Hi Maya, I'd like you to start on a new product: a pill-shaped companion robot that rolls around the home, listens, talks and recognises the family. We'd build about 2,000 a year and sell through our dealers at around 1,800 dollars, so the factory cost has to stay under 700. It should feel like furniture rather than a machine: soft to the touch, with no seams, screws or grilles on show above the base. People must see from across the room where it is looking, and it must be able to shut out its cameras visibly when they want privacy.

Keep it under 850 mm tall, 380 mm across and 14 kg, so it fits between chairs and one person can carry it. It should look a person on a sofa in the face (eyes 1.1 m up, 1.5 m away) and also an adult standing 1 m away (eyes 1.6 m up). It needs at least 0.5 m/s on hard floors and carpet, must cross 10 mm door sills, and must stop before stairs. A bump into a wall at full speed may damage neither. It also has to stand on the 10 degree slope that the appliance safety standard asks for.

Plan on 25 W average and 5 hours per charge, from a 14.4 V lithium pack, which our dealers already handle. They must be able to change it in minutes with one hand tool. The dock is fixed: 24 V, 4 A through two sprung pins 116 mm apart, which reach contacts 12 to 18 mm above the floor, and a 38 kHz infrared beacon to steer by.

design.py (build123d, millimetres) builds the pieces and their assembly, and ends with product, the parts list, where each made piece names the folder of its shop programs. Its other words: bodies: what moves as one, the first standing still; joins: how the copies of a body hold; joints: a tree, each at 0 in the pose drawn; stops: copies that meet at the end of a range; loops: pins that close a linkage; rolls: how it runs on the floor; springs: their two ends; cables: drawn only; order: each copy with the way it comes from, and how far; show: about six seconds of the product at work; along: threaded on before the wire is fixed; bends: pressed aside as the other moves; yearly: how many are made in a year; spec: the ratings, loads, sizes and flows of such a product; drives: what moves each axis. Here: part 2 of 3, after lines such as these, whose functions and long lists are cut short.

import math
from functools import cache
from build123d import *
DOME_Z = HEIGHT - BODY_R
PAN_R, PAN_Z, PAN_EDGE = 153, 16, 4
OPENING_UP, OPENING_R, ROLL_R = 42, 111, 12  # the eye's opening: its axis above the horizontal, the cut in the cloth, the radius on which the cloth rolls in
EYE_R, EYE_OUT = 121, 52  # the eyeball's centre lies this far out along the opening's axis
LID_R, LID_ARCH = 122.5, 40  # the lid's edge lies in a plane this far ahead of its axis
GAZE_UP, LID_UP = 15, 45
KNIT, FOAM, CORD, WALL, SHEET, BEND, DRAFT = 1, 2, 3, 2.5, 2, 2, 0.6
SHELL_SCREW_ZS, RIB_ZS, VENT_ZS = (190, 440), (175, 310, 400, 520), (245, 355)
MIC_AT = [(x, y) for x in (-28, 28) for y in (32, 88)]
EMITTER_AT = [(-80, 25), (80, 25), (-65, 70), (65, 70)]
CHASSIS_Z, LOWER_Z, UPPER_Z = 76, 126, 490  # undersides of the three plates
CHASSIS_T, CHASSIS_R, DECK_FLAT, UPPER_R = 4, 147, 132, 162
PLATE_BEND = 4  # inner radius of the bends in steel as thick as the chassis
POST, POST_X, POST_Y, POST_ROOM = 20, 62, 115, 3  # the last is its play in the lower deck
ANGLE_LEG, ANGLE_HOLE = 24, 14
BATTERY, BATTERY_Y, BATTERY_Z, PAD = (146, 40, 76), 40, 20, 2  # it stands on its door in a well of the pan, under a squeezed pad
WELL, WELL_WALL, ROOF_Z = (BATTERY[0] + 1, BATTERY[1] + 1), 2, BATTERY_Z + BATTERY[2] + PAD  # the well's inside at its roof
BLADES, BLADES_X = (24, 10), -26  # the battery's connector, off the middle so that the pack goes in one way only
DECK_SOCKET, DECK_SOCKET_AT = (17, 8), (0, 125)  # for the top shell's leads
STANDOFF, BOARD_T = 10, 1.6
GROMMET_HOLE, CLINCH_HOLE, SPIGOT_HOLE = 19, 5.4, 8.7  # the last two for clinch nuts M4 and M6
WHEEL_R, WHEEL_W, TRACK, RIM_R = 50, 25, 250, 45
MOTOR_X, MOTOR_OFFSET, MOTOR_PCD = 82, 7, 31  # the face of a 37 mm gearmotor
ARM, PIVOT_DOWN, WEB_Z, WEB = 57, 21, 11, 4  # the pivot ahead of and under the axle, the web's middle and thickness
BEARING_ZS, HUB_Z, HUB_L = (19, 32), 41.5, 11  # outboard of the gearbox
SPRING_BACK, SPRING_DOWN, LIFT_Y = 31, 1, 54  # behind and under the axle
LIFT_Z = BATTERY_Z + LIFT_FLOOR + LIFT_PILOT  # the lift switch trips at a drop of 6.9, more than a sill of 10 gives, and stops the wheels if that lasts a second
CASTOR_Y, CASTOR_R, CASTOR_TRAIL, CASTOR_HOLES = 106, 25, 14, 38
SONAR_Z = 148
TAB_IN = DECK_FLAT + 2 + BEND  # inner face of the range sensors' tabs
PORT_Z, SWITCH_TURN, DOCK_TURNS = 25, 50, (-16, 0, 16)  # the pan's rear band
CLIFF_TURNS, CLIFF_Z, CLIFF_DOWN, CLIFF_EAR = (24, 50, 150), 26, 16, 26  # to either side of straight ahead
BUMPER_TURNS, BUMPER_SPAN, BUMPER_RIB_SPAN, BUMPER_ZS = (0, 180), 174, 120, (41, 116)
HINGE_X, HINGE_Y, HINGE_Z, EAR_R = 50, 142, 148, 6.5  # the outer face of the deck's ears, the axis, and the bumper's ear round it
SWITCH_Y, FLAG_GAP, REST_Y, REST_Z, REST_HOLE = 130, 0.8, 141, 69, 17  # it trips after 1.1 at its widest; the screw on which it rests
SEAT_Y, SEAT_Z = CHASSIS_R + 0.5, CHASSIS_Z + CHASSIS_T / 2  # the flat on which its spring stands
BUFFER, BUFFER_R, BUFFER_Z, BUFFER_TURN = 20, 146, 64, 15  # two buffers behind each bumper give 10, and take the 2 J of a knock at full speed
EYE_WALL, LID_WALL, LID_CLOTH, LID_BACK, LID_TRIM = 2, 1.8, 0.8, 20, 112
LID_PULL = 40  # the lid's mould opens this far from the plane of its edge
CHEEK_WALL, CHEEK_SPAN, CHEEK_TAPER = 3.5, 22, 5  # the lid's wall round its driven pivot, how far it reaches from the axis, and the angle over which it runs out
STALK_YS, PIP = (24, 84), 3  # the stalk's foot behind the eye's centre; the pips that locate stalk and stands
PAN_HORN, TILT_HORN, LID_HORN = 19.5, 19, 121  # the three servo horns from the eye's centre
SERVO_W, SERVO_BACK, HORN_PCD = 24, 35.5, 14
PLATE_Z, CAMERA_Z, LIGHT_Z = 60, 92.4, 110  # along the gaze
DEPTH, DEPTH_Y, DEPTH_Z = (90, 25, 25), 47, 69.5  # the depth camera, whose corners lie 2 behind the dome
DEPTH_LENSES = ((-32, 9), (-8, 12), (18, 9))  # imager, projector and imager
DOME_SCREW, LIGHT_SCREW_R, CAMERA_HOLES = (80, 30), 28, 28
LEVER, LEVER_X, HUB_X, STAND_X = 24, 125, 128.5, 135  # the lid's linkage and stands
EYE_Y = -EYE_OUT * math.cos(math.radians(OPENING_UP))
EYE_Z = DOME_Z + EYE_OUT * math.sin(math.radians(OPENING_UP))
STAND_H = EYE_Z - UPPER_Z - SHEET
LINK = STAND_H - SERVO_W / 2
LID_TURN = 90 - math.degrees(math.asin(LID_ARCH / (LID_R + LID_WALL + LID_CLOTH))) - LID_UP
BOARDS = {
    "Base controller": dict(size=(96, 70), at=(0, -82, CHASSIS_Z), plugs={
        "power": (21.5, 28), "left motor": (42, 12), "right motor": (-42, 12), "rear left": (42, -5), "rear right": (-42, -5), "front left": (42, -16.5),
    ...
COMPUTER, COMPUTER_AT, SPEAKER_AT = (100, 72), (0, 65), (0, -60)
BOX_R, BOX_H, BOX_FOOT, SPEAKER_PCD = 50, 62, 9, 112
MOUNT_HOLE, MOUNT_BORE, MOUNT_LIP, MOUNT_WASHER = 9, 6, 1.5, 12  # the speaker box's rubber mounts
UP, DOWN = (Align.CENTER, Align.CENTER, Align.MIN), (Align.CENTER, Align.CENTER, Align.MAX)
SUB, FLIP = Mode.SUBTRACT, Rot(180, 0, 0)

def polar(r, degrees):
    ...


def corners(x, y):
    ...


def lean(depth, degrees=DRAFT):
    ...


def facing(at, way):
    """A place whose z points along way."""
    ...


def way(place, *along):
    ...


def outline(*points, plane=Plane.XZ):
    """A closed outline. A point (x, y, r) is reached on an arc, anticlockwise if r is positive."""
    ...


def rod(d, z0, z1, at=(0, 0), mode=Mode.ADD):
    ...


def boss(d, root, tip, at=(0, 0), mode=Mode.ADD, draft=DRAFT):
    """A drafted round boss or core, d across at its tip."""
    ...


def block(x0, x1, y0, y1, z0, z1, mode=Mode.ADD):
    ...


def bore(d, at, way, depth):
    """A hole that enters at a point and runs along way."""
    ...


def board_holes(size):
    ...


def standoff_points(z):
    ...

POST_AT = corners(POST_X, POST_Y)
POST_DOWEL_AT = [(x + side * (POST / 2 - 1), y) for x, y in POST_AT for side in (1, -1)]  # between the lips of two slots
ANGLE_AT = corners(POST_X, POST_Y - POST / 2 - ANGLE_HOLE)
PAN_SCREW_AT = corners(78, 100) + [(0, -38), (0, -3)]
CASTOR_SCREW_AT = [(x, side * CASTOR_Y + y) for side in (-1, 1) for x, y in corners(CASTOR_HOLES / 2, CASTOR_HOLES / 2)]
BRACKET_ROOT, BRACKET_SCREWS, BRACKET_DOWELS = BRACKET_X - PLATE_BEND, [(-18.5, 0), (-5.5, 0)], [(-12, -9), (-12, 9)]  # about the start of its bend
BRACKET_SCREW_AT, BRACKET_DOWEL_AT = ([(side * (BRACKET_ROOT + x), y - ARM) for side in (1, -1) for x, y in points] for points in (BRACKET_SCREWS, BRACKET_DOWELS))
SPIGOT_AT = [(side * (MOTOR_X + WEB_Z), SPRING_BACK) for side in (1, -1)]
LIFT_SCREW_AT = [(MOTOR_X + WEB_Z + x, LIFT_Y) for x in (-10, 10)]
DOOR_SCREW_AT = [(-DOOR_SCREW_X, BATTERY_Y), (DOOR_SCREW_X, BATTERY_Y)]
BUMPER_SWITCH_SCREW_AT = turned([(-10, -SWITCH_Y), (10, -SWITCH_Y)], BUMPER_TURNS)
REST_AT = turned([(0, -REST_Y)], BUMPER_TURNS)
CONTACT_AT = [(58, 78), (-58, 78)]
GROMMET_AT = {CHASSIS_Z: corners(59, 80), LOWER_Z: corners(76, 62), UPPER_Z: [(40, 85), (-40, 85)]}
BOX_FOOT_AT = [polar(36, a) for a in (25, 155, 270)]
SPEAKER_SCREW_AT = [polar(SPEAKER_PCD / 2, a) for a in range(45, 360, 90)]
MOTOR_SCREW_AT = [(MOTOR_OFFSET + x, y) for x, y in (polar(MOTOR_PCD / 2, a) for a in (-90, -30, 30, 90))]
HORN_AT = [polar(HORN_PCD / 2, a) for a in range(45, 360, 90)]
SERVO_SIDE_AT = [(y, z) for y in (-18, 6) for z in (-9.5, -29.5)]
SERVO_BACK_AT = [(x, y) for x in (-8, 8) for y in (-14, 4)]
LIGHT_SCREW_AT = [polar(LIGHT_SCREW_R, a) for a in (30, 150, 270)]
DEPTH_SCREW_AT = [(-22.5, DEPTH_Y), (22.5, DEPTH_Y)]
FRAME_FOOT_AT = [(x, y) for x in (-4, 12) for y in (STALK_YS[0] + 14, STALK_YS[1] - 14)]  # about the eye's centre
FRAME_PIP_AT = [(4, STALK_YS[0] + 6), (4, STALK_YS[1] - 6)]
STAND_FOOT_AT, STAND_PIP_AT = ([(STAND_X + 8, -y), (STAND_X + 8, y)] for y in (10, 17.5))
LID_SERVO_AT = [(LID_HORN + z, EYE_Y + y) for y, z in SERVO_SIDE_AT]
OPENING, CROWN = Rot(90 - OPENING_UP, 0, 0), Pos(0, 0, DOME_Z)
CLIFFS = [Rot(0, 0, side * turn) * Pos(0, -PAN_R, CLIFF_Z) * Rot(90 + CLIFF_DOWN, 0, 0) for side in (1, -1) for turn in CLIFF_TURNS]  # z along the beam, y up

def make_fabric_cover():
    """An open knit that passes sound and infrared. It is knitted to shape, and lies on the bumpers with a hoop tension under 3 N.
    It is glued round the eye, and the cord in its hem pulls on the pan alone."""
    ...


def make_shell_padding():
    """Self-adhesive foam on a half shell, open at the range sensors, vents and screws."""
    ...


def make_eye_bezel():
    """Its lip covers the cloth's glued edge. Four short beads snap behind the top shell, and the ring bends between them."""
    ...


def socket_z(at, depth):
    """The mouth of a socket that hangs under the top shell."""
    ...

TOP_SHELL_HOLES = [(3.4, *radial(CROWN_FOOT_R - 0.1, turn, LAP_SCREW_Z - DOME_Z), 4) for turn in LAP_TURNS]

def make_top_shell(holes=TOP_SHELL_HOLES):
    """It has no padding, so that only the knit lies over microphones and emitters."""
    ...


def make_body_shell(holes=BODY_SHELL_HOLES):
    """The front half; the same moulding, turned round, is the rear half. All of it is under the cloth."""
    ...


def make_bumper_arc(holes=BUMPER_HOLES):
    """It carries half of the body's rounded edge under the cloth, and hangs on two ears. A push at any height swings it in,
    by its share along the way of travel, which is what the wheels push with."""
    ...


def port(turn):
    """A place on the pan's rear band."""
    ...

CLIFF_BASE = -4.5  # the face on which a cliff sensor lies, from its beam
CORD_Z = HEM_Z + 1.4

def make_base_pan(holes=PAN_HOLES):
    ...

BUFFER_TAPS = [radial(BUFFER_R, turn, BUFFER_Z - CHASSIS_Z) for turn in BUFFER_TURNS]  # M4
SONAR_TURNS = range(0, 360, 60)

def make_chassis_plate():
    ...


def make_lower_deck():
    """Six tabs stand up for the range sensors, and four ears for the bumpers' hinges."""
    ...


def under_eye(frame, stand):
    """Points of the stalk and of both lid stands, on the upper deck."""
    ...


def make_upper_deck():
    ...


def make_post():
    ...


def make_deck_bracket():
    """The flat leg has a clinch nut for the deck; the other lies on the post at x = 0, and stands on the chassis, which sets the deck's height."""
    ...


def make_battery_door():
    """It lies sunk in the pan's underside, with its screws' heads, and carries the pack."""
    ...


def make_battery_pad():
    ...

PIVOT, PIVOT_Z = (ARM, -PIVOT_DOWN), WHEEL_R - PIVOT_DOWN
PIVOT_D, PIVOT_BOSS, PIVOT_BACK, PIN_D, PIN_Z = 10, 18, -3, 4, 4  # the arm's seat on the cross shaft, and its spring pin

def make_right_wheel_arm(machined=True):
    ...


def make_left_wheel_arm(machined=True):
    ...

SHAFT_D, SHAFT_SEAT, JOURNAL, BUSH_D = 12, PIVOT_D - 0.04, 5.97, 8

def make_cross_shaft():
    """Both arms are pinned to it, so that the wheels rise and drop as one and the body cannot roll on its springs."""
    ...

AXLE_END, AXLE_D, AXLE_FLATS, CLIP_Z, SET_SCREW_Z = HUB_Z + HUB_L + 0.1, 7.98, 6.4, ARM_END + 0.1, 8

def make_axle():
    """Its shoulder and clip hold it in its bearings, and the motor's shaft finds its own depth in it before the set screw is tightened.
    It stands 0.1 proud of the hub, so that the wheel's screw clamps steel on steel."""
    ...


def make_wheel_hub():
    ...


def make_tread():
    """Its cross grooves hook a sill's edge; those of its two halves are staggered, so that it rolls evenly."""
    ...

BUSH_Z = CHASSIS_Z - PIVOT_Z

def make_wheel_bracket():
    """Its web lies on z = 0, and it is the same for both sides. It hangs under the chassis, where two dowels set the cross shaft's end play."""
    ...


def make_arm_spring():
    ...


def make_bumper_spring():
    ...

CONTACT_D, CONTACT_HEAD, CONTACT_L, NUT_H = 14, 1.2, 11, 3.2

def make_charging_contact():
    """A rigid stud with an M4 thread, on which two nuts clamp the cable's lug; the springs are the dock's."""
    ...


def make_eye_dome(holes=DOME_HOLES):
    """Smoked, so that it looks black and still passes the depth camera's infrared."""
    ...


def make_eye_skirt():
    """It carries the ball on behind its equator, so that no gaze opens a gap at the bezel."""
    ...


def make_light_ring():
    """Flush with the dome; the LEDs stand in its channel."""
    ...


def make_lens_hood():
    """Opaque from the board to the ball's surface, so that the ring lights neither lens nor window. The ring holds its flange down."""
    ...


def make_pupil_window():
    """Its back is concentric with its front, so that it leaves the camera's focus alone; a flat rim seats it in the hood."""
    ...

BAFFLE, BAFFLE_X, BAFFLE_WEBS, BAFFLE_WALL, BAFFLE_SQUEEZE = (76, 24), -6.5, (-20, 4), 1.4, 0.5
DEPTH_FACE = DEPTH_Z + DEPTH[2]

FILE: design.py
def make_camera_baffle():
    """Soft and black. It lies on the depth camera's face and presses on the dome, and gives the projector and each imager a cell of its own."""
    with BuildPart() as baffle:
        with BuildSketch(Plane.XY.offset(DEPTH_FACE)), Locations((BAFFLE_X, DEPTH_Y)):
            SlotOverall(*BAFFLE)
        extrude(amount=EYE_R - DEPTH_FACE, taper=DRAFT)
        with BuildSketch(Plane.XY.offset(DEPTH_FACE)):
            with Locations((BAFFLE_X, DEPTH_Y)):
                SlotOverall(*(size - 2 * BAFFLE_WALL for size in BAFFLE))
            with Locations(*[(x, DEPTH_Y) for x in BAFFLE_WEBS]):
                Rectangle(BAFFLE_WALL, BAFFLE[1], mode=SUB)
        extrude(amount=EYE_R - DEPTH_FACE, taper=-DRAFT, mode=SUB)
        Sphere(EYE_R - EYE_WALL + BAFFLE_SQUEEZE, mode=Mode.INTERSECT)
    return baffle.part


IDLE_X, EYE_BEARING_D = -24, 8.95  # inner face of the cradle's bearing cheek; the seat of an F684 bearing
CRADLE_HOLES = [*((2.9, (TILT_HORN + 4, *at), (-1, 0, 0), 5) for at in HORN_AT), (EYE_BEARING_D, (IDLE_X - 4, 0, 0), (1, 0, 0), 5)]


def make_cradle(holes=CRADLE_HOLES):
    """It carries the dome and both cameras, on the tilt servo's horn and a bearing."""
    x, y = DOME_SCREW
    face = PLATE_Z + 3
    with BuildPart() as cradle:
        with BuildSketch(Plane.XY.offset(PLATE_Z)):
            Polygon((-x - 7, -y - 7), (x + 7, -y - 7), (x + 7, y + 5), (46, DEPTH_Y + 14), (-46, DEPTH_Y + 14), (-x - 7, y + 5), align=None)
            fillet(vertices(), 6)
            with Locations((-52, 0), (52, 0)):
                RectangleRounded(36, 40, 6, mode=SUB)
        extrude(amount=3)
        with BuildSketch(Plane.XY.offset(PLATE_Z)):  # ribs
            with Locations((0, -23.5), (0, 23.5)):
                Rectangle(2 * x + 8, 2)
        extrude(amount=-8, taper=1.5)
        with BuildSketch(Plane.XY.offset(face)):  # pedestal of the colour camera
            RectangleRounded(40, 40, 4)
        extrude(amount=CAMERA_Z - face, taper=1.5)
        with BuildSketch(Plane.XY.offset(PLATE_Z)):
            RectangleRounded(35.4, 35.4, 2)
        extrude(amount=CAMERA_Z - 4.4 - PLATE_Z, taper=1.5, mode=SUB)
        boss(20, CAMERA_Z - 5, CAMERA_Z, mode=SUB, draft=1.5)
        horn_cheek = (TILT_HORN, -14), (TILT_HORN + 3, -14), (TILT_HORN + 3, 10), (TILT_HORN + 4.1, PLATE_Z), (TILT_HORN, PLATE_Z)
        idle_cheek = (IDLE_X - 3, -14), (IDLE_X - 0.4, -14), (IDLE_X + 1.1, PLATE_Z), (IDLE_X - 3, PLATE_Z)
        for section in (horn_cheek, idle_cheek):
            with BuildPart():
                extrude(outline((-13, 0), (13, 0, 13), (25, PLATE_Z), (-25, PLATE_Z), plane=Plane.YZ), amount=30, both=True)
                extrude(outline(*section), amount=30, both=True, mode=Mode.INTERSECT)
        for at in DEPTH_SCREW_AT:  # pedestals of the depth camera
            boss(12, face, DEPTH_Z, at, draft=1.5)
            boss(7, PLATE_Z, DEPTH_Z - 3, at, SUB, draft=1.5)
            rod(3.4, DEPTH_Z - 3, DEPTH_Z, at, SUB)
        for d, points in ((3.3, corners(x, y)), (12, [(0, 30)])):
            for at in points:
                rod(d, PLATE_Z, face, at, SUB)
        for at in corners(CAMERA_HOLES / 2, CAMERA_HOLES / 2):
            rod(1.8, CAMERA_Z - 5, CAMERA_Z, at, SUB)
        for hole in holes:
            bore(*hole)
    return cradle.part


YOKE_X, YOKE_TOP = TILT_HORN - SERVO_BACK, 28

YOKE_HOLES = [(4, (0, YOKE_TOP + 1, 0), (0, -1, 0), 6), *((2.9, (x, -PAN_HORN, z), (0, 1, 0), 4) for x, z in HORN_AT),
              *((5, (x, YOKE_TOP + 1, z), (0, -1, 0), 6) for x, z in HORN_AT)]  # the wider holes let the driver through


def make_yoke(holes=YOKE_HOLES):
    """It stands on the pan servo's horn, and holds the tilt servo by its back."""
    with BuildPart() as yoke:
        back, tip, root, sole = YOKE_X - 3, 12, lean(-YOKE_X), 3 - PAN_HORN - lean(3)
        extrude(outline((back, -PAN_HORN), (tip, -PAN_HORN), (tip, sole - lean(tip)), (YOKE_X, sole + root), (YOKE_X, YOKE_TOP - 4 - root), (tip, YOKE_TOP - 4 + lean(tip)),
                        (tip, YOKE_TOP - lean(tip)), (YOKE_X, YOKE_TOP + root), (back, YOKE_TOP + root), plane=Plane.XY), amount=tip, both=True)
        extrude(outline((back, -11.5), (YOKE_X, -11.5), (0, -11.2), (0, 11.2, 11.2), (YOKE_X, 11.5), (back, 11.5)), amount=40, both=True, mode=Mode.INTERSECT)
        with Locations(Plane.YZ):
            boss(7.4, YOKE_X - 3, IDLE_X + 1)
        bore(4, (IDLE_X + 1, 0, 0), (1, 0, 0), 7)
        for z, y in SERVO_BACK_AT:
            bore(2.9, (YOKE_X, -y, z), (-1, 0, 0), 3)
        for hole in holes:
            bore(*hole)
    return yoke.part


FRAME_X = -SERVO_W / 2


def level(y, z):
    """A point of the upright side view, about the eye's centre, in the eye's slanted frame."""
    return tuple(Vector(y, z).rotate(Axis.Z, OPENING_UP - 90))[:2]


def pip(at, way):
    with Locations(facing(at, way)):
        boss(PIP - 0.3, 0, SHEET - 0.2, draft=5)


FRAME_HOLES = [(EYE_BEARING_D, (0, YOKE_TOP + 5, 0), (0, -1, 0), 5)]
FRAME_SOCKETS = [(4, (x, *level(y, -STAND_H)), (0, *level(0, 1)), 5) for x, y in FRAME_FOOT_AT]


def make_eye_frame(holes=FRAME_HOLES):
    """A stalk that reaches into the eyeball from behind, clear of its skirt, with the pan servo under and the pan bearing over its fork."""
    side, lug, foot, (front, back) = Plane.YZ.offset(FRAME_X), YOKE_TOP + 1, -STAND_H, STALK_YS
    with BuildPart() as frame:
        extrude(outline((lug + 1, 9), (42, 9), (46, -42), level(66, -25), level(back, -70), level(back, foot), level(front, foot), level(front, -105), (-62, -26), (-62, 13),
                        (-24, 13), (-24, -34), (lug + 1, -34), plane=side), amount=3, dir=(-1, 0, 0))
        for a, b in (((41, -38), level(62, -26)), (level(62, -25), level(back - 4, -71)), (level(back - 4, -70), level(back - 4, foot + 1)),
                     (level(10, -46), level(front + 8, foot + 1)), ((42, -38), (-29, -38)), ((38, -10), (41, -39))):
            with BuildSketch(side):  # ribs
                with Locations(((a[0] + b[0]) / 2, (a[1] + b[1]) / 2)):
                    Rectangle(math.dist(a, b), 2.4, rotation=math.degrees(math.atan2(b[1] - a[1], b[0] - a[0])))
            extrude(amount=12, taper=1)
        sole = Plane((0, *level(front, foot)), x_dir=(1, 0, 0), z_dir=(0, *level(-1, 0)))
        extrude(outline((FRAME_X, 0), (FRAME_X + 30, 0), (FRAME_X + 30, 4), (FRAME_X, 4 + lean(30)), plane=sole), amount=back - front, dir=(0, *level(1, 0)))
        for x, y in FRAME_PIP_AT:
            pip((x, *level(y, foot)), (0, *level(0, -1)))
        with BuildPart():  # lug for the pan bearing
            extrude(outline((FRAME_X - 3, -9), (0, -8.7), (0, 8.7, 8.7), (FRAME_X - 3, 9)), amount=40, both=True)
            extrude(outline((FRAME_X - 3, lug - lean(15)), (9, lug + lean(9)), (9, lug + 3 - lean(10)), (FRAME_X - 3, lug + 3 + lean(14)), plane=Plane.XY), amount=10, both=True,
                    mode=Mode.INTERSECT)
        for z, y in SERVO_SIDE_AT:
            bore(2.9, (FRAME_X, y - PAN_HORN, z), (-1, 0, 0), 3)
        for hole in holes + FRAME_SOCKETS:
            bore(*hole)
    return frame.part


def lid_wedge():
    """What lies behind the lid's front edge and ahead of its back edge."""
    with BuildPart() as wedge:
        with Locations(Rot(LID_PULL, 0, 0)):
            block(-200, 200, -LID_ARCH, 200, -LID_BACK, 200)
    return wedge.part


LID_HOLES = [(4, (HUB_X, 0, 0), (-1, 0, 0), 8), (4, (-HUB_X, 0, 0), (1, 0, 0), 8), (4, (LEVER_X, LEVER, 0), (-1, 0, 0), 8)]


def make_eyelid(holes=LID_HOLES):
    outer, cheek = LID_R + LID_WALL, LID_R + CHEEK_WALL
    with BuildPart() as lid:
        Sphere(outer, rotation=(0, 0, -90), arc_size1=0, align=(Align.CENTER, Align.CENTER, Align.MIN))
        # A cheek beyond the cloth carries the link's force into the shell when the lid is held
        revolve(outline((0, 0), (cheek, 0), (*polar(cheek, CHEEK_SPAN), cheek), polar(LID_R, CHEEK_SPAN + CHEEK_TAPER), plane=Plane.XY), Axis.X, 180)
        add(lid_wedge(), mode=Mode.INTERSECT)
        with Locations(Plane.YZ):  # pivots and the link's pin
            for side in (1, -1):
                rod(10, side * 115, side * HUB_X)
            rod(10, 115, LEVER_X, (LEVER, 0))
        Sphere(LID_R, rotation=(0, 0, -90), mode=SUB)
        for hole in holes:
            bore(*hole)
    return lid.part


def make_eyelid_cloth():
    """Drawn with the lid's front edge at y = -LID_ARCH; its sides end out of sight behind the bezel."""
    with BuildPart() as cloth:
        Sphere(LID_R + LID_WALL + LID_CLOTH, rotation=(0, 0, -90))
        Sphere(LID_R + LID_WALL, rotation=(0, 0, -90), mode=SUB)
        block(-LID_TRIM, LID_TRIM, -LID_ARCH, 200, -LID_BACK, 200, Mode.INTERSECT)
    return cloth.part


STAND_SOCKETS = [(4, (y, -STAND_H, x - STAND_X), (0, 1, 0), 5) for x, y in STAND_FOOT_AT]
STAND_HOLES = [(5.5, (0, 0, 3), (0, 0, -1), 9)]  # H7, for which the bush is sold oversize


def make_lid_stand(holes=STAND_HOLES):
    """Drawn with z along the lid's axis, outward from its web's inner face, and y up."""
    with BuildPart() as stand:
        extrude(outline((-22, -STAND_H), (22, -STAND_H), (8, 0), (-8, 0, 8), plane=Plane.XY), amount=3)
        extrude(outline((-STAND_H, 0), (4 + lean(13) - STAND_H, 0), (4 - STAND_H, 13), (-STAND_H, 13), plane=Plane.YZ), amount=21, both=True)
        with BuildSketch(Plane.XY.offset(3)):
            with Locations((0, -STAND_H / 2 - 3)):
                Rectangle(2.4, STAND_H - 10)
        extrude(amount=9, taper=1)
        for x, y in STAND_PIP_AT:
            pip((y, -STAND_H, x - STAND_X), (0, -1, 0))
        boss(10.5, 0, HUB_X + 1 - STAND_X)
        boss(4.8, -8, 3, mode=SUB)
        for hole in holes + STAND_SOCKETS:
            bore(*hole)
    return stand.part


def make_lid_crank():
    with BuildPart() as crank:
        extrude(outline((2.5, 10), (2.5, -10, math.hypot(2.5, 10)), (LEVER + 1.2, -4.8), (LEVER + 1.2, 4.8, math.hypot(1.2, 4.8)), plane=Plane.XY), amount=3)
        with BuildSketch():
            Circle(math.hypot(2.5, 10))
        extrude(amount=3)
        rod(8, 0, LEVER_X - LID_HORN, (LEVER, 0))
        rod(4, 0, LEVER_X - LID_HORN, (LEVER, 0), SUB)
        for at in HORN_AT:
            rod(2.9, 0, 3, at, SUB)
    return crank.part


def make_lid_link():
    """An I section that bears the servo's stall, at which the lid's edge presses with 12 N."""
    with BuildPart() as link:
        block(-3, 3, 0, LINK, -1.25, 1.25)
        with BuildSketch():
            with Locations((-3.1, LINK / 2), (3.1, LINK / 2)):
                Rectangle(2, LINK)
        extrude(amount=2.8, both=True, taper=1)
        for y in (0, LINK):
            rod(9, -2.8, 2.8, (0, y))
            rod(4.2, -2.8, 2.8, (0, y), SUB)
    return link.part


# ---------------------------------------------------------------- electrics
def bare_board(name):
    size = BOARDS[name]["size"]
    with BuildPart() as board:
        with BuildSketch():
            RectangleRounded(*size, 3)
            with Locations(*board_holes(size)):
                Circle(1.6, mode=SUB)
        extrude(amount=BOARD_T)
    return board.part


def make_base_controller():
    return bare_board("Base controller")


def make_power_board():
    return bare_board("Power board")


def make_audio_board():
    return bare_board("Audio board")


def make_eye_controller():
    return bare_board("Eye controller")


LIGHT_BOARD, LIGHT_PLUG = (66, 17), (0, 27)


def make_light_board():
    with BuildPart() as board:
        rod(LIGHT_BOARD[0], 0, BOARD_T)
        rod(LIGHT_BOARD[1], 0, BOARD_T, mode=SUB)
        for at in LIGHT_SCREW_AT:
            rod(2.4, 0, BOARD_T, at, SUB)
    return board.part


MOUNT_END = -BOX_FOOT - SHEET - 2 * MOUNT_LIP + 0.4  # the washer squeezes the mount by this much


def make_speaker_box():
    """The driver closes it. Each foot stands on its rubber mount with four ribs and reaches through it to a washer; ribs and washer are wider than the deck's hole."""
    r = BOX_R - lean(BOX_H, 1)
    with BuildPart() as box:
        revolve(outline((0, 0), (r - 5, 0), (r, 5, 5), (BOX_R, BOX_H - 4), (61, BOX_H - 4), (61.05, BOX_H), (BOX_R - WALL, BOX_H), (r - WALL, 5), (r - 5, WALL, WALL - 5), (0, WALL)))
        for at in BOX_FOOT_AT:
            for size in ((MOUNT_WASHER, 1.6), (1.6, MOUNT_WASHER)):
                with BuildSketch(Plane.XY.offset(-BOX_FOOT)), Locations(at):
                    Rectangle(*size)
                extrude(amount=BOX_FOOT, taper=-DRAFT)
            boss(MOUNT_BORE - 0.1, 0, MOUNT_END, at)
            boss(2.3, MOUNT_END, MOUNT_END + 10, at, SUB, draft=0.3)
        for at in SPEAKER_SCREW_AT:
            boss(6, BOX_H - 4, BOX_H - 8, at)
            boss(2.3, BOX_H - 8, BOX_H, at, SUB, draft=0.3)
        rod(3.4, 0, WALL, (-38, 0), SUB)  # the lead is sealed in here with silicone
    return box.part


SINK_L, SINK_H, SINK_SCREW, FAN_HOLES = 40, 18, 26, 32
SINK_FINS = [(-FAN_HOLES / 2, 6), *((x, 1.4) for x in (-9, -4.5, 0, 4.5, 9)), (FAN_HOLES / 2, 6)]
SINK_SECTION = [(30, 3), (30, 0), (-30, 0), (-30, 3), *(p for x, w in SINK_FINS for p in ((x - w / 2, 3), (x - w / 2, SINK_H), (x + w / 2, SINK_H), (x + w / 2, 3)))]


def make_heat_sink():
    with BuildPart() as sink:
        extrude(outline(*SINK_SECTION), amount=SINK_L / 2, both=True)
        for x in (-SINK_SCREW, SINK_SCREW):
            rod(3.4, 0, 3, (x, 0), SUB)
        for at in corners(FAN_HOLES / 2, FAN_HOLES / 2):
            rod(3, SINK_H - 8, SINK_H, at, SUB)
            rod(2.5, 0, SINK_H, at, SUB)
    return sink.part


# ---------------------------------------------------------------- bought pieces
def lathe(*points):
    with BuildPart() as piece:
        revolve(outline(*points))
    return piece.part


def tube(outer, inner, z0, z1):
    return lathe((inner / 2, z0), (outer / 2, z0), (outer / 2, z1), (inner / 2, z1))


def flanged(inner, body, flange_d, z0, z1, z2):
    """A body from z0 to z1, and a flange from z1 to z2."""
    return lathe((inner / 2, z0), (body / 2, z0), (body / 2, z1), (flange_d / 2, z1), (flange_d / 2, z2), (inner / 2, z2))


HEADS = {"ISO4762": {2.5: (4.5, 2.5, 2), 3: (5.5, 3, 2.5), 5: (8.5, 5, 4), 6: (10, 6, 5)}, "ISO7380": {3: (5.7, 1.65, 2), 4: (7.6, 2.2, 2.5)}, "TAPPING": {2.2: (4.2, 1.8, 1.5), 2.9: (5.5, 2.4, 2)}}


@cache
def make_screw(standard, d, length):
    head, high, key = HEADS[standard][d]
    crown = [(head / 2, high)] if standard == "ISO4762" else [(head / 2, high / 4), (head / 3.4, high)]
    point = (0.8 * d, 0.1 * d) if standard == "TAPPING" else (0.12 * d, 0.38 * d)
    with BuildPart() as screw:
        revolve(outline((0, -length), (point[1], -length), (d / 2, point[0] - length), (d / 2, 0), (head / 2, 0), *crown, (0, high)))
        with BuildSketch(Plane.XY.offset(high)):
            RegularPolygon(key / 2, 6, major_radius=False)
        extrude(amount=-high * 0.55, mode=SUB)
    return screw.part


@cache
def make_shoulder_screw(length):
    """A shoulder of 4 and 4 of M3 thread; the shoulder's end lies on z = 0."""
    with BuildPart() as screw:
        revolve(outline((0, -4), (1.5, -4), (1.5, 0), (2, 0), (2, length), (3.25, length), (3.25, length + 2.5), (0, length + 2.5)))
        with BuildSketch(Plane.XY.offset(length + 2.5)):
            RegularPolygon(1, 6, major_radius=False)
        extrude(amount=-1.6, mode=SUB)
    return screw.part


def make_clip(groove, outside):
    with BuildPart() as clip:
        rod(outside, 0, 0.7)
        rod(groove, 0, 0.7, mode=SUB)
        block(0, outside, -0.42 * groove, 0.42 * groove, 0, 0.7, SUB)
    return clip.part


def make_nut():
    with BuildPart() as nut:
        with BuildSketch():
            RegularPolygon(3.5, 6, major_radius=False)
            Circle(2, mode=SUB)
        extrude(amount=NUT_H)
    return nut.part


LUG_END = (0, 14, 1.7)


def make_lug():
    with BuildPart() as lug:
        rod(8, 0, 0.8)
        block(-1.6, 1.6, 0, 9, 0, 0.8)
        with Locations(facing(LUG_END, (0, -1, 0))):
            rod(3.2, 0, 6)
        rod(4.3, 0, 0.8, mode=SUB)
    return lug.part


def make_slot_nut():
    """It lies behind the lips of a slot 6, whose face is z = 0."""
    with BuildPart() as nut:
        extrude(outline((-2.9, -0.6), (-2.9, -1.8), (-5, -1.8), (-5, -3.2), (-2.9, -5.3), (2.9, -5.3), (5, -3.2), (5, -1.8), (2.9, -1.8), (2.9, -0.6)), amount=6, both=True)
        rod(4, 0, -6, mode=SUB)
    return nut.part


def make_grommet(hole, inner, sheet=SHEET, lip=1.5):
    """For a sheet on z = 0."""
    r = hole / 2
    return lathe((inner / 2, -lip), (r + lip, -lip), (r + lip, 0), (r, 0), (r, sheet), (r + lip, sheet), (r + lip, sheet + lip), (inner / 2, sheet + lip))


def make_gearmotor():
    with BuildPart() as motor:
        for d, z0, z1 in ((37, -22, 0), (34.5, -53, -22), (30, -56, -53), (34, -66, -56)):  # gearbox, motor, end cap, encoder
            rod(d, z0, z1, (MOTOR_OFFSET, 0))
        block(MOTOR_OFFSET + 15, MOTOR_OFFSET + 21, -7, 7, -65, -58)  # socket
        rod(12, 0, 3)
        rod(6.1, -8, 3, mode=SUB)
        with Locations((MOTOR_OFFSET, 0)), PolarLocations(MOTOR_PCD / 2, 6, 30):
            rod(3, -5, 0, mode=SUB)
    return motor.part


def make_motor_shaft():
    with BuildPart() as shaft:
        rod(6, -8, 15)
        block(2.5, 4, -4, 4, 4, 15, SUB)
    return shaft.part


CASTOR_AXLE = (0, CASTOR_TRAIL, CASTOR_R - CHASSIS_Z)


def make_castor_plate():
    with BuildPart() as plate:
        with BuildSketch():
            RectangleRounded(50, 50, 5)
            with GridLocations(CASTOR_HOLES, CASTOR_HOLES, 2, 2):
                Circle(2.4, mode=SUB)
        extrude(amount=-2)
        for d, z0, z1 in ((32, -8, -2), (8, -13, -8), (12, -15, -13)):
            rod(d, z0, z1)
    return plate.part


def make_castor_fork():
    _, y, z = CASTOR_AXLE
    with BuildPart() as fork:
        rod(34, -12.9, -8.1)
        for x in (-13, 11):
            extrude(outline((-10, -10), (y - 7, z - 2), (y + 7, z + 2, 7.3), (10, -10), plane=Plane.YZ.offset(x)), amount=2, dir=(1, 0, 0))
        with Locations(Plane.YZ):
            rod(6, -14, 14, (y, z))
        rod(8.1, -13, -8, mode=SUB)
    return fork.part


def make_castor_wheel():
    return lathe((3.05, -10.8), (7, -10.8), (7, -6), (19, -6), (19, -10), (CASTOR_R - 5, -10), (CASTOR_R, -5, 5), (CASTOR_R, 5), (CASTOR_R - 5, 10, 5), (19, 10), (19, 6), (7, 6),
                 (7, 10.8), (3.05, 10.8))


def make_servo():
    """The horn's face is z = 0."""
    with BuildPart() as servo:
        block(-SERVO_W / 2, SERVO_W / 2, -22, 10, -SERVO_BACK, -3.5)
        chamfer(servo.edges().filter_by(Axis.Z), 1.5)
        rod(6.1, -10, 0, mode=SUB)
        for side in (1, -1):
            for y, z in SERVO_SIDE_AT:
                bore(2.5, (side * SERVO_W / 2, y, z), (-side, 0, 0), 5)
        for at in SERVO_BACK_AT:
            rod(2.5, -SERVO_BACK, 4 - SERVO_BACK, at, SUB)
    return servo.part


def make_servo_horn():
    with BuildPart() as horn:
        rod(20, -3, 0)
        rod(6, -10, -3)  # 25-tooth spline
        for at in HORN_AT:
            rod(2.5, -3, 0, at, SUB)
    return horn.part


BLADE_XS, BLADE = (-8, -3, 8), (0.8, 6, 7)  # plus, thermistor and minus


def make_battery():
    """A ribbon under it pulls it off the blades."""
    with BuildPart() as pack:
        Box(*BATTERY, align=UP)
        fillet(pack.edges().filter_by(Axis.Z), 8)
        with Locations(*[(BLADES_X + x, 0, BATTERY[2]) for x in BLADE_XS]):
            Box(BLADE[0], BLADE[1] + 1, BLADE[2], align=DOWN, mode=SUB)
    return pack.part


def snap_housing(size, height):
    """It goes up into a wall of 2 that lies on z = 0, until its flange lies under the wall and two barbs spring out over it."""
    x, y = size[0] / 2, size[1] / 2
    block(-x - 2, x + 2, -y - 2, y + 2, -1.2, 0)
    block(-x, x, -y, y, 0, height)
    for side in (1, -1):
        extrude(outline((side * x, SHEET + 0.05), (side * (x + 0.7), SHEET + 0.05), (side * (x + 0.7), SHEET + 0.5), (side * x, SHEET + 4)), amount=y / 2, both=True)


def make_battery_connector():
    """Its blades float in its housing, and find the pack's socket."""
    with BuildPart() as connector:
        snap_housing(BLADES, 13)
        with Locations(*[(x, 0, -1.2) for x in BLADE_XS]):
            Box(*BLADE, align=DOWN)
    return connector.part


PLUG_IN, PLUG_OUT, SOCKET_H = 7, 10, 14

def make_deck_socket():
    with BuildPart() as socket:
        snap_housing(DECK_SOCKET, SOCKET_H)
        with Locations((0, 0, -1.2)):
            Box(DECK_SOCKET[0] - 2, DECK_SOCKET[1] - 2, PLUG_IN, align=UP, mode=SUB)
    return socket.part


def make_top_shell_plug():
    with BuildPart() as plug, Locations((0, 0, -1.2)):
        Box(DECK_SOCKET[0] - 2, DECK_SOCKET[1] - 2, PLUG_IN, align=UP)
        Box(*DECK_SOCKET, PLUG_OUT, align=DOWN)
    return plug.part


def make_buffer():
    """Its base lies on z = 0, over a stud M4."""
    return lathe((0, -6), (1.6, -6), (2, -5.6), (2, 0), (BUFFER / 2, 0), (BUFFER / 2, BUFFER - 3), (BUFFER / 2 - 3, BUFFER, 3), (0, BUFFER))


def make_optical_switch():
    """Its flange lies on z = 0, and its beam crosses the slot 9 below."""
    with BuildPart() as switch:
        block(-13, 13, -3.5, 3.5, -2.5, 0)
        block(-6.5, 6.5, -3.5, 3.5, -11, 0)
        block(-3, 3, -4, 4, -11, -3.5, SUB)
        for x in (-10, 10):
            rod(3.4, -3, 0, (x, 0), SUB)
    return switch.part


def make_cliff_sensor():
    """Its nose lies in the pan's window, just behind z = 0."""
    with BuildPart() as sensor:
        rod(7.9, -6, -1.6)
        block(-6, 6, CLIFF_BASE, -CLIFF_BASE, 4 - CLIFF_EAR, -6)
        block(-4, 4, CLIFF_BASE, CLIFF_BASE + 2, -4 - CLIFF_EAR, 4 - CLIFF_EAR)
        bore(2.5, (0, CLIFF_BASE, -CLIFF_EAR), (0, 1, 0), 2)
    return sensor.part


def make_hem_cord():
    with BuildPart() as cord:
        Torus(PAN_R + CORD / 2, CORD / 2)
    return cord.part


def make_dowel(d, length):
    return lathe((0, 0), (d / 2 - 0.4, 0), (d / 2, 0.6), (d / 2, length - 0.6), (d / 2 - 0.4, length), (0, length))


SOC_Z = BOARD_T + 2.5


def make_computer():
    with BuildPart() as computer:
        with BuildSketch():
            RectangleRounded(*COMPUTER, 3)
            with Locations(*board_holes(COMPUTER)):
                Circle(1.6, mode=SUB)
        extrude(amount=BOARD_T)
        block(-14, 14, -14, 14, BOARD_T, SOC_Z)  # processor
        for y in (-17, 0, 17):  # USB sockets
            block(34, 51, y - 7, y + 7, BOARD_T, 16)
        block(-47, -42, -24, 24, BOARD_T, 10)  # header
        block(-15, 15, 24, 34, BOARD_T, 4)  # radio
        for x in (-SINK_SCREW, SINK_SCREW):
            rod(6, BOARD_T, SOC_Z, (x, 0))
            rod(3, 0, SOC_Z, (x, 0), SUB)
    return computer.part


def make_fan():
    with BuildPart() as fan:
        with BuildSketch():
            RectangleRounded(40, 40, 3)
            Circle(19, mode=SUB)
            Circle(10)
            with PolarLocations(14.5, 7):
                Rectangle(11, 3, rotation=25)
            with GridLocations(FAN_HOLES, FAN_HOLES, 2, 2):
                Circle(1.7, mode=SUB)
        extrude(amount=10)
    return fan.part


def make_speaker():
    with BuildPart() as speaker:
        revolve(outline((0, -46), (34, -46), (34, -28), (22, -28), (45, 0), (61, 0), (61, 2), (47, 2), (39, 2, 4.5), (12, -12), (0, -7, 17)))
        for at in SPEAKER_SCREW_AT:
            rod(3.4, 0, 2, at, SUB)
    return speaker.part


def make_colour_camera():
    with BuildPart() as camera:
        block(-16, 16, -16, 16, 0, BOARD_T)
        block(-8.5, 8.5, -8.5, 8.5, BOARD_T, 10)
        rod(14, 10, 24)  # M12 x 0.5 lens
        for at in corners(CAMERA_HOLES / 2, CAMERA_HOLES / 2):
            rod(2.4, 0, BOARD_T, at, SUB)
    return camera.part


def make_depth_camera():
    with BuildPart() as camera:
        with BuildSketch():
            SlotOverall(*DEPTH[:2])
        extrude(amount=DEPTH[2])
        for x, d in DEPTH_LENSES:
            rod(d, DEPTH[2] - 1, DEPTH[2], (x, 0), SUB)
        for x, _ in DEPTH_SCREW_AT:
            rod(3, 0, 4, (x, 0), SUB)
    return camera.part


def make_antenna():
    with BuildPart() as antenna:
        Box(10, 45, 0.8, align=UP)
    return antenna.part


# ---------------------------------------------------------------- places
def on_plate(points, z, way=1):
    return [facing((x, y, z), (0, 0, way)) for x, y in points]


def within(places, *inner):
    return [place * each for place in places for each in inner]


PAN_FLOOR, CHASSIS_TOP, LOWER_TOP, UPPER_TOP = PAN_Z + WALL, CHASSIS_Z + CHASSIS_T, LOWER_Z + SHEET, UPPER_Z + SHEET
LUG_Z = PAN_FLOOR + NUT_H
EYE = Pos(0, EYE_Y, EYE_Z) * OPENING
GAZE = EYE * Rot(OPENING_UP - GAZE_UP, 0, 0)
LID = Pos(0, EYE_Y, EYE_Z) * Rot(LID_TURN - LID_PULL, 0, 0)
CRANK = Pos(0, 0, -LINK) * LID * Location(Plane.YZ.offset(LID_HORN))
LINK_FOOT = (CRANK * Pos(LEVER, 0, LEVER_X - LID_HORN + 3)).position
PAN_SERVO = EYE * Location(Plane((0, -PAN_HORN, 0), x_dir=(-1, 0, 0), z_dir=(0, 1, 0)))
TILT_SERVO = EYE * Location(Plane((TILT_HORN, 0, 0), x_dir=(0, 0, 1), z_dir=(1, 0, 0)))
LID_SERVO = Location(Plane((LID_HORN, EYE_Y, EYE_Z - LINK), x_dir=(0, 0, -1), z_dir=(1, 0, 0)))
SERVOS, HORNS = [PAN_SERVO, TILT_SERVO, LID_SERVO], [PAN_SERVO, GAZE * Location(Plane.YZ.offset(TILT_HORN)), CRANK]
STANDS = [Location(Plane((side * STAND_X, EYE_Y, EYE_Z), x_dir=(0, side, 0), z_dir=(side, 0, 0))) for side in (1, -1)]
GIMBAL_PINS = [EYE * facing((0, YOKE_TOP, 0), (0, 1, 0)), EYE * facing((IDLE_X + 1, 0, 0), (-1, 0, 0))]
LINK_PINS = [CRANK * Pos(LEVER, 0, LEVER_X - LID_HORN), LID * facing((LEVER_X, LEVER, 0), (1, 0, 0))]
LID_PINS = within(STANDS, Pos(0, 0, HUB_X - STAND_X))
ARMS = [Location(Plane((side * MOTOR_X, 0, WHEEL_R), x_dir=(0, -1, 0), z_dir=(side, 0, 0))) for side in (1, -1)]
AXLES = within(ARMS, Rot(0, 0, 90))  # the set screw faces the arm's groove
SHAFT = Location(Plane((0, -ARM, PIVOT_Z), x_dir=(0, -1, 0), z_dir=(1, 0, 0)))
BRACKETS = [Rot(0, 0, turn) * Pos(BRACKET_ROOT, y, CHASSIS_Z) * FLIP for turn, y in ((0, -ARM), (180, ARM))]
ARM_PINS = [facing((side * (MOTOR_X + PIN_Z), -ARM, PIVOT_Z), (0, -1, 0)) for side in (1, -1)]
BLADE_PLACE, SOCKET_PLACE = Pos(BLADES_X, BATTERY_Y, ROOF_Z), Pos(*DECK_SOCKET_AT, UPPER_TOP) * FLIP
CASTORS = [Pos(0, y, CHASSIS_Z) for y in (-CASTOR_Y, CASTOR_Y)]
BUMPERS = [Rot(0, 0, turn) for turn in BUMPER_TURNS]
HINGE_PINS = within(BUMPERS, *[facing((side * HINGE_X, -HINGE_Y, HINGE_Z), (side, 0, 0)) for side in (1, -1)])
BUMPER_SEATS = within(BUMPERS, facing((0, -SEAT_Y, SEAT_Z), (0, -1, 0)))
BUFFERS = within([Pos(0, 0, CHASSIS_Z)], *[facing(at, -Vector(way)) for at, way in BUFFER_TAPS])
BUMPER_SWITCHES = within(BUMPERS, Pos(0, -SWITCH_Y, CHASSIS_TOP) * FLIP)
CLIFF_SCREWS = within(CLIFFS, facing((0, CLIFF_BASE + 2, -CLIFF_EAR), (0, 1, 0)))
SONARS = [Rot(0, 0, turn) * facing((0, -TAB_IN - SHEET, SONAR_Z), (0, -1, 0)) for turn in SONAR_TURNS]
POST_FACE = lambda x, y, z, out: Location(Plane((x, y + out * math.copysign(POST / 2, y), z), x_dir=(1, 0, 0), z_dir=(0, out * y, 0)))
ANGLE_NUTS = [POST_FACE(x, y, LOWER_Z - ANGLE_HOLE, -1) for x, y in POST_AT]
SHELL_NUTS = [POST_FACE(x, y, z, 1) for x, y in POST_AT for z in SHELL_SCREW_ZS]
ANGLES = [Location(Plane((x, y - math.copysign(POST / 2, y), LOWER_Z), x_dir=(0, y, 0), z_dir=(0, 0, -1))) for x, y in POST_AT]
BOARD_PLACE = {name: Pos(b["at"]) * Pos(0, 0, STANDOFF) for name, b in BOARDS.items()}
PC = Pos(*COMPUTER_AT, LOWER_Z + STANDOFF)
BOX = Pos(*SPEAKER_AT, LOWER_TOP + MOUNT_LIP + BOX_FOOT)
BOX_FEET = within([BOX], *on_plate(BOX_FOOT_AT, MOUNT_END, -1))
STANDOFFS = [place for z in (CHASSIS_Z, LOWER_Z, UPPER_Z) for place in on_plate(standoff_points(z), z)]
FOOT_HOLES = on_plate(under_eye(FRAME_FOOT_AT, STAND_FOOT_AT), UPPER_TOP, -1)
LAP_SCREWS = within([CROWN], *[facing(at, -Vector(way)) for _, at, way, _ in TOP_SHELL_HOLES])
MICS = [Pos(*at, DOME_Z + socket_z(at, 11)) for at in MIC_AT]
EMITTERS = [Pos(*at, DOME_Z + socket_z(at, 6) - 1) for at in EMITTER_AT]
ANTENNAS = within(STANDS[:1], Pos(-8, -85) * FLIP) + within(STANDS[1:], Pos(8, -85) * FLIP)

if __name__ == "__main__":
    body_shell, bumper_arc, post, deck_bracket, lid_stand = make_body_shell(), make_bumper_arc(), make_post(), make_deck_bracket(), make_lid_stand()
    axle, wheel_hub, tread, wheel_bracket, buffer = make_axle(), make_wheel_hub(), make_tread(), make_wheel_bracket(), make_buffer()
    arm_spring, bumper_spring, charging_contact, shell_padding = make_arm_spring(), make_bumper_spring(), make_charging_contact(), make_shell_padding()
    gearmotor, motor_shaft, servo, servo_horn = make_gearmotor(), make_motor_shaft(), make_servo(), make_servo_horn()
    castor_plate, castor_fork, castor_wheel = make_castor_plate(), make_castor_fork(), make_castor_wheel()
    optical_switch, cliff_sensor, antenna, slot_nut, nut = make_optical_switch(), make_cliff_sensor(), make_antenna(), make_slot_nut(), make_nut()
    outer_608, inner_608, outer_684, inner_684 = tube(22, 12.6, 0, 7), tube(12.5, 8, 0, 7), flanged(5.7, 9, 10.3, 1, 4, 5), tube(5.6, 4, 1, 5)
    axle_clip, washer, lug = make_clip(6, 12), tube(9, 4.3, 0, 0.8), make_lug()
    pivot_bush, arm_pin = flanged(6.04, BUSH_D, 12, -CHASSIS_T, 0, 1), tube(PIN_D, 2.4, -PIVOT_BOSS / 2, PIVOT_BOSS / 2)
    insert, standoff, bush, mount_washer = tube(4, 3, -4, 0), tube(4.2, 3, 0, STANDOFF), flanged(4.06, 5.5, 9.5, -5.25, 0, 0.75), tube(MOUNT_WASHER, 3.2, 0, 1)
    bracket_nut, spigot_nut, post_dowel, bracket_dowel = flanged(4, CLINCH_HOLE, 7.9, -0.9, 0, 2), flanged(6, SPIGOT_HOLE, 11, -0.9, 0, 4), make_dowel(6, 10), make_dowel(4, 8)
    chassis_grommet, deck_grommet, speaker_mount = make_grommet(GROMMET_HOLE, 16, CHASSIS_T), make_grommet(GROMMET_HOLE, 16), make_grommet(MOUNT_HOLE, MOUNT_BORE, lip=MOUNT_LIP)
    sonar, sonar_sleeve, dock_receiver = tube(16, 0, -8, 22), flanged(15.6, 18.2, 22, -6, 0, 2), flanged(0, 6, 8, -0.2, 2.8, 6)
    microphone, set_screw = tube(10.3, 0, 0, 5), lathe((0, -5), (1.5, -5), (2, -4.5), (2, 0), (0, 0))
    emitter = lathe((0, 0), (2.9, 0), (2.9, 1), (2.5, 1), (2.5, 6.1), (0, 8.6, 2.5))
    snap_in = (5, -6), (5.5, -3.4), (5.5, -3.05), (5, -3.05), (5, 0), (6, 0), (6, 1)
    main_switch = lathe((0, -18), (5, -18), *snap_in, (4, 1), (4, 2), (0, 2))
    charging_socket = lathe((0, -16), (5, -16), *snap_in, (2.9, 1), (2.9, -9), (1.25, -9), (1.25, 0), (0, 0))
    sunk_screw = lathe((0, -8), (1.2, -8), (1.5, -7.7), (1.5, -1.86), (3.35, 0), (0, 0))
    m25x6, m3x16, m5x12, m6x10 = (make_screw("ISO4762", d, length) for d, length in ((2.5, 6), (3, 16), (5, 12), (6, 10)))
    m3x6, m4x6, m4x8 = (make_screw("ISO7380", d, length) for d, length in ((3, 6), (4, 6), (4, 8)))
    tapping_22, tapping_29 = make_screw("TAPPING", 2.2, 6.5), make_screw("TAPPING", 2.9, 9.5)
    shoulder_6, shoulder_10 = make_shoulder_screw(6), make_shoulder_screw(10)

    assembly = Compound(children=[
        Pos(0, 0, CHASSIS_Z) * make_chassis_plate(),  # Chassis plate-1
        Location() * make_fabric_cover(),  # Fabric cover-1
        Pos(0, 0, CORD_Z) * make_hem_cord(),  # Hem cord-1
        CROWN * OPENING * make_eye_bezel(),  # Eye bezel-1
        CROWN * make_top_shell(),  # Top shell-1
        *[Rot(0, 0, turn) * body_shell for turn in (0, 180)],  # Body shell
        *[Rot(0, 0, turn) * shell_padding for turn in (0, 180)],  # Shell padding
        *[place * slot_nut for place in SHELL_NUTS + ANGLE_NUTS],  # Slot nut
        *[place * m4x8 for place in within(SHELL_NUTS, Pos(0, 0, WALL))],  # Shell screw
        *[place * insert for place in within(LAP_SCREWS, Pos(0, 0, -2.7))],  # Shell insert
        *[place * sunk_screw for place in within(LAP_SCREWS, Pos(0, 0, -0.1))],  # Top shell screw
        *[place * microphone for place in MICS],  # Microphone
        *[place * emitter for place in EMITTERS],  # Infrared emitter
        Location() * make_base_pan(),  # Base pan-1
        *[place * m4x8 for place in on_plate(PAN_SCREW_AT, CHASSIS_Z - WALL, -1)],  # Pan screw
        *[place * cliff_sensor for place in CLIFFS],  # Cliff sensor
        *[place * tapping_22 for place in CLIFF_SCREWS],  # Cliff sensor screw
        *[place * charging_contact for place in on_plate(CONTACT_AT, PAN_Z)],  # Charging contact
        *[Pos(*at, LUG_Z) * lug for at in CONTACT_AT],  # Cable lug
        *[place * nut for place in on_plate(CONTACT_AT, PAN_FLOOR) + on_plate(CONTACT_AT, LUG_Z + 0.8)],  # Contact nut
        *[port(turn) * FLIP * dock_receiver for turn in DOCK_TURNS],  # Docking receiver
        port(-SWITCH_TURN) * Pos(0, 0, 0.1) * main_switch,  # Main switch-1
        port(SWITCH_TURN) * Pos(0, 0, 0.1) * charging_socket,  # Charging socket-1
        ARMS[0] * make_left_wheel_arm(),  # Left wheel arm-1
        ARMS[1] * make_right_wheel_arm(),  # Right wheel arm-1
        SHAFT * make_cross_shaft(),  # Cross shaft-1
        *[place * arm_pin for place in ARM_PINS],  # Arm pin
        *[place * outer_608 for place in within(ARMS, *[Pos(0, 0, z) for z in BEARING_ZS])],  # Wheel bearing outer ring
        *[place * inner_608 for place in within(ARMS, *[Pos(0, 0, z) for z in BEARING_ZS])],  # Wheel bearing inner ring
        *[place * gearmotor for place in ARMS],  # Gearmotor
        *[place * motor_shaft for place in AXLES],  # Gearmotor shaft
        *[place * m3x16 for place in within(ARMS, *on_plate(MOTOR_SCREW_AT, WEB_Z + WEB / 2))],  # Motor screw
        *[place * axle for place in AXLES],  # Axle
        *[place * set_screw for place in within(AXLES, facing((7.5, 0, SET_SCREW_Z), (1, 0, 0)))],  # Axle set screw
        *[place * axle_clip for place in within(ARMS, Pos(0, 0, CLIP_Z + 0.05))],  # Axle clip
        *[place * wheel_hub for place in AXLES],  # Wheel hub
        *[place * tread for place in AXLES],  # Tread
        *[place * washer for place in within(ARMS, Pos(0, 0, AXLE_END))],  # Wheel washer
        *[place * m4x8 for place in within(ARMS, Pos(0, 0, AXLE_END + 0.8))],  # Wheel screw
        *[place * wheel_bracket for place in BRACKETS],  # Wheel bracket
        *[place * pivot_bush for place in within(BRACKETS, facing((PLATE_BEND, 0, BUSH_Z), (-1, 0, 0)))],  # Pivot bush
        *[place * bracket_dowel for place in on_plate(BRACKET_DOWEL_AT, CHASSIS_TOP, -1)],  # Wheel bracket dowel
        *[place * m4x8 for place in on_plate(BRACKET_SCREW_AT, CHASSIS_TOP)],  # Wheel bracket screw
        *[place * arm_spring for place in on_plate(SPIGOT_AT, CHASSIS_Z, -1)],  # Arm spring
        *[place * spigot_nut for place in on_plate(SPIGOT_AT, CHASSIS_TOP)],  # Spigot nut
        *[place * m6x10 for place in on_plate(SPIGOT_AT, CHASSIS_Z, -1)],  # Spring spigot
        Pos(MOTOR_X + WEB_Z, LIFT_Y, LIFT_Z) * FLIP * optical_switch,  # Lift switch-1
        *[place * tapping_29 for place in on_plate(LIFT_SCREW_AT, LIFT_Z + 2.5)],  # Lift switch screw
        *[place * castor_plate for place in CASTORS],  # Castor plate
        *[place * castor_fork for place in CASTORS],  # Castor fork
        *[place * castor_wheel for place in within(CASTORS, facing(CASTOR_AXLE, (1, 0, 0)))],  # Castor wheel
        *[place * m4x6 for place in on_plate(CASTOR_SCREW_AT, CHASSIS_Z - 2, -1)],  # Castor screw
        Pos(0, BATTERY_Y, BATTERY_Z) * make_battery(),  # Battery-1
        Pos(0, BATTERY_Y, ROOF_Z) * FLIP * make_battery_pad(),  # Battery pad-1
        BLADE_PLACE * make_battery_connector(),  # Battery connector-1
        Pos(0, BATTERY_Y, BATTERY_Z - SHEET) * make_battery_door(),  # Battery door-1
        *[place * insert for place in on_plate(DOOR_SCREW_AT, BATTERY_Z, -1)],  # Door insert
        *[place * m3x6 for place in on_plate(DOOR_SCREW_AT, BATTERY_Z - SHEET, -1)],  # Door screw
        *[place * post for place in [Pos(x, y, CHASSIS_TOP) for x, y in POST_AT]],  # Post
        *[place * post_dowel for place in on_plate(POST_DOWEL_AT, CHASSIS_Z)],  # Post dowel
        *[place * m5x12 for place in on_plate(POST_AT, CHASSIS_Z, -1) + on_plate(POST_AT, UPPER_TOP)],  # Post screw
        *[place * deck_bracket for place in ANGLES],  # Deck bracket
        *[place * bracket_nut for place in on_plate(ANGLE_AT, LOWER_Z - SHEET, -1)],  # Bracket nut
        *[place * washer for place in within(ANGLE_NUTS, Pos(0, 0, SHEET))],  # Deck bracket washer
        *[place * m4x8 for place in within(ANGLE_NUTS, Pos(0, 0, SHEET + 0.8))],  # Deck bracket screw
        *[place * m4x6 for place in on_plate(ANGLE_AT, LOWER_TOP)],  # Deck screw
        Pos(0, 0, LOWER_Z) * make_lower_deck(),  # Lower deck-1
        Pos(0, 0, UPPER_Z) * make_upper_deck(),  # Upper deck-1
        SOCKET_PLACE * make_deck_socket(),  # Deck socket-1
        SOCKET_PLACE * make_top_shell_plug(),  # Top shell plug-1
        *[place * chassis_grommet for place in on_plate(GROMMET_AT[CHASSIS_Z], CHASSIS_Z)],  # Chassis grommet
        *[place * deck_grommet for z in (LOWER_Z, UPPER_Z) for place in on_plate(GROMMET_AT[z], z)],  # Deck grommet
        *[place * bumper_arc for place in BUMPERS],  # Bumper arc
        *[place * shoulder_6 for place in HINGE_PINS],  # Bumper pin
        *[place * bumper_spring for place in BUMPER_SEATS],  # Bumper spring
        *[place * buffer for place in BUFFERS],  # Buffer
        *[place * shoulder_10 for place in on_plate(REST_AT, CHASSIS_Z, -1)],  # Bumper stop screw
        *[place * optical_switch for place in BUMPER_SWITCHES],  # Bumper switch
        *[place * m3x6 for place in on_plate(BUMPER_SWITCH_SCREW_AT, CHASSIS_TOP + 2.5)],  # Bumper switch screw
        *[place * sonar_sleeve for place in SONARS],  # Sensor sleeve
        *[place * sonar for place in SONARS],  # Range sensor
        *[place * standoff for place in STANDOFFS],  # Standoff
        *[place * m3x6 for place in within(STANDOFFS, Pos(0, 0, STANDOFF + BOARD_T))],  # Board screw
        BOARD_PLACE["Base controller"] * make_base_controller(),  # Base controller-1
        BOARD_PLACE["Power board"] * make_power_board(),  # Power board-1
        BOARD_PLACE["Audio board"] * make_audio_board(),  # Audio board-1
        BOARD_PLACE["Eye controller"] * make_eye_controller(),  # Eye controller-1
        PC * make_computer(),  # Computer-1
        PC * Pos(0, 0, SOC_Z) * make_heat_sink(),  # Heat sink-1
        *[place * m3x6 for place in within([PC], *on_plate([(-SINK_SCREW, 0), (SINK_SCREW, 0)], SOC_Z + 3))],  # Heat sink screw
        PC * Pos(0, 0, SOC_Z + SINK_H) * make_fan(),  # Fan-1
        *[place * m3x16 for place in within([PC], *on_plate(corners(FAN_HOLES / 2, FAN_HOLES / 2), SOC_Z + SINK_H + 10))],  # Fan screw
        BOX * make_speaker_box(),  # Speaker box-1
        BOX * Pos(0, 0, BOX_H) * make_speaker(),  # Speaker-1
        *[place * tapping_29 for place in within([BOX], *on_plate(SPEAKER_SCREW_AT, BOX_H + 2))],  # Speaker screw
        *[place * speaker_mount for place in within([Pos(*SPEAKER_AT)], *on_plate(BOX_FOOT_AT, LOWER_Z))],  # Speaker mount
        *[place * mount_washer for place in BOX_FEET],  # Speaker box washer
        *[place * tapping_29 for place in within(BOX_FEET, Pos(0, 0, 1))],  # Speaker box screw
        EYE * make_eye_frame(),  # Eye frame-1
        *[place * insert for place in FOOT_HOLES],  # Foot insert
        *[place * m3x6 for place in within(FOOT_HOLES, Pos(0, 0, SHEET))],  # Foot screw
        *[place * servo for place in SERVOS],  # Servo
        *[place * servo_horn for place in HORNS],  # Servo horn
        *[place * m25x6 for place in within([PAN_SERVO], *[facing((SERVO_W / 2 + 3, y, z), (1, 0, 0)) for y, z in SERVO_SIDE_AT])],  # Pan servo screw
        *[place * m25x6 for place in within([TILT_SERVO], *on_plate(SERVO_BACK_AT, -SERVO_BACK - 3, -1))],  # Tilt servo screw
        *[place * m25x6 for place in on_plate(LID_SERVO_AT, UPPER_Z, -1)],  # Lid servo screw
        *[place * m25x6 for place in within(HORNS, *on_plate(HORN_AT, 3))],  # Horn screw
        EYE * make_yoke(),  # Yoke-1
        *[place * insert for place in GIMBAL_PINS],  # Yoke insert
        *[place * shoulder_6 for place in GIMBAL_PINS],  # Gimbal pin
        *[place * outer_684 for place in GIMBAL_PINS],  # Eye bearing outer ring
        *[place * inner_684 for place in GIMBAL_PINS],  # Eye bearing inner ring
        GAZE * make_cradle(),  # Cradle-1
        GAZE * Pos(0, 0, CAMERA_Z) * make_colour_camera(),  # Colour camera-1
        *[place * tapping_22 for place in within([GAZE], *on_plate(corners(CAMERA_HOLES / 2, CAMERA_HOLES / 2), CAMERA_Z + BOARD_T))],  # Camera screw
        GAZE * Pos(0, DEPTH_Y, DEPTH_Z) * make_depth_camera(),  # Depth camera-1
        *[place * m3x6 for place in within([GAZE], *on_plate(DEPTH_SCREW_AT, DEPTH_Z - 3, -1))],  # Depth camera screw
        GAZE * make_camera_baffle(),  # Camera baffle-1
        GAZE * make_eye_dome(),  # Eye dome-1
        GAZE * make_eye_skirt(),  # Eye skirt-1
        *[place * tapping_29 for place in within([GAZE], *on_plate(corners(*DOME_SCREW), PLATE_Z, -1))],  # Dome screw
        GAZE * make_light_ring(),  # Light ring-1
        GAZE * make_lens_hood(),  # Lens hood-1
        GAZE * make_pupil_window(),  # Pupil window-1
        GAZE * Pos(0, 0, LIGHT_Z - BOARD_T) * make_light_board(),  # Light board-1
        *[place * tapping_22 for place in within([GAZE], *on_plate(LIGHT_SCREW_AT, LIGHT_Z - BOARD_T, -1))],  # Light board screw
        LID * make_eyelid(),  # Eyelid-1
        LID * Rot(LID_PULL, 0, 0) * make_eyelid_cloth(),  # Eyelid cloth-1
        *[place * insert for place in LID_PINS + LINK_PINS],  # Lid insert
        *[place * lid_stand for place in STANDS],  # Lid stand
        *[place * bush for place in within(LID_PINS, Pos(0, 0, 1) * FLIP)],  # Lid bush
        *[place * shoulder_10 for place in LID_PINS],  # Lid pin
        CRANK * make_lid_crank(),  # Lid crank-1
        Location(Plane(LINK_FOOT, x_dir=(0, 1, 0), z_dir=(1, 0, 0))) * make_lid_link(),  # Lid link-1
        *[place * shoulder_6 for place in LINK_PINS],  # Link pin
        *[place * antenna for place in ANTENNAS],  # Antenna
    ])


# ---------------------------------------------------------------- product
def made(name, material, finish, **more):
    return {name: {"folder": name.lower().replace(" ", "_"), "material": material, "finish": finish, **more}}


def bought(what, *names, **more):
    return {name: {"bought": what, **more} for name in names}


def thread(d, pitch, start, end, male=False):
    return {"male": male, "d": d, "pitch": pitch, "from": start, "to": end}


def some(name, *numbers):
    return [f"{name}-{k}" for k in numbers]


def run(name, first, last):
    return some(name, *range(first, last + 1))


def put(copies, side=None, travel=30, **more):
    step = {"put": [copies] if isinstance(copies, str) else copies, **more}
    return {**step, "from": side, "travel": travel} if side else step


def axial(name, places, first=1, travel=12, sense=1):
    """Steps that bring each copy in along its own axis."""
    return [put(f"{name}-{k}", way(place, 0, 0, sense), travel) for k, place in enumerate(places, first)]


def group(name, *steps):
    return {"group": name, "steps": list(steps)}


ABOVE, BELOW, LEFT, RIGHT, FRONT, REAR = [0, 0, 1], [0, 0, -1], [1, 0, 0], [-1, 0, 0], [0, -1, 0], [0, 1, 0]
SIDES = {"left": 1, "right": 2}

AHEAD, BEHIND, PAN_AXIS = way(GAZE, 0, 0, 1), way(GAZE, 0, 0, -1), way(EYE, 0, 1, 0)
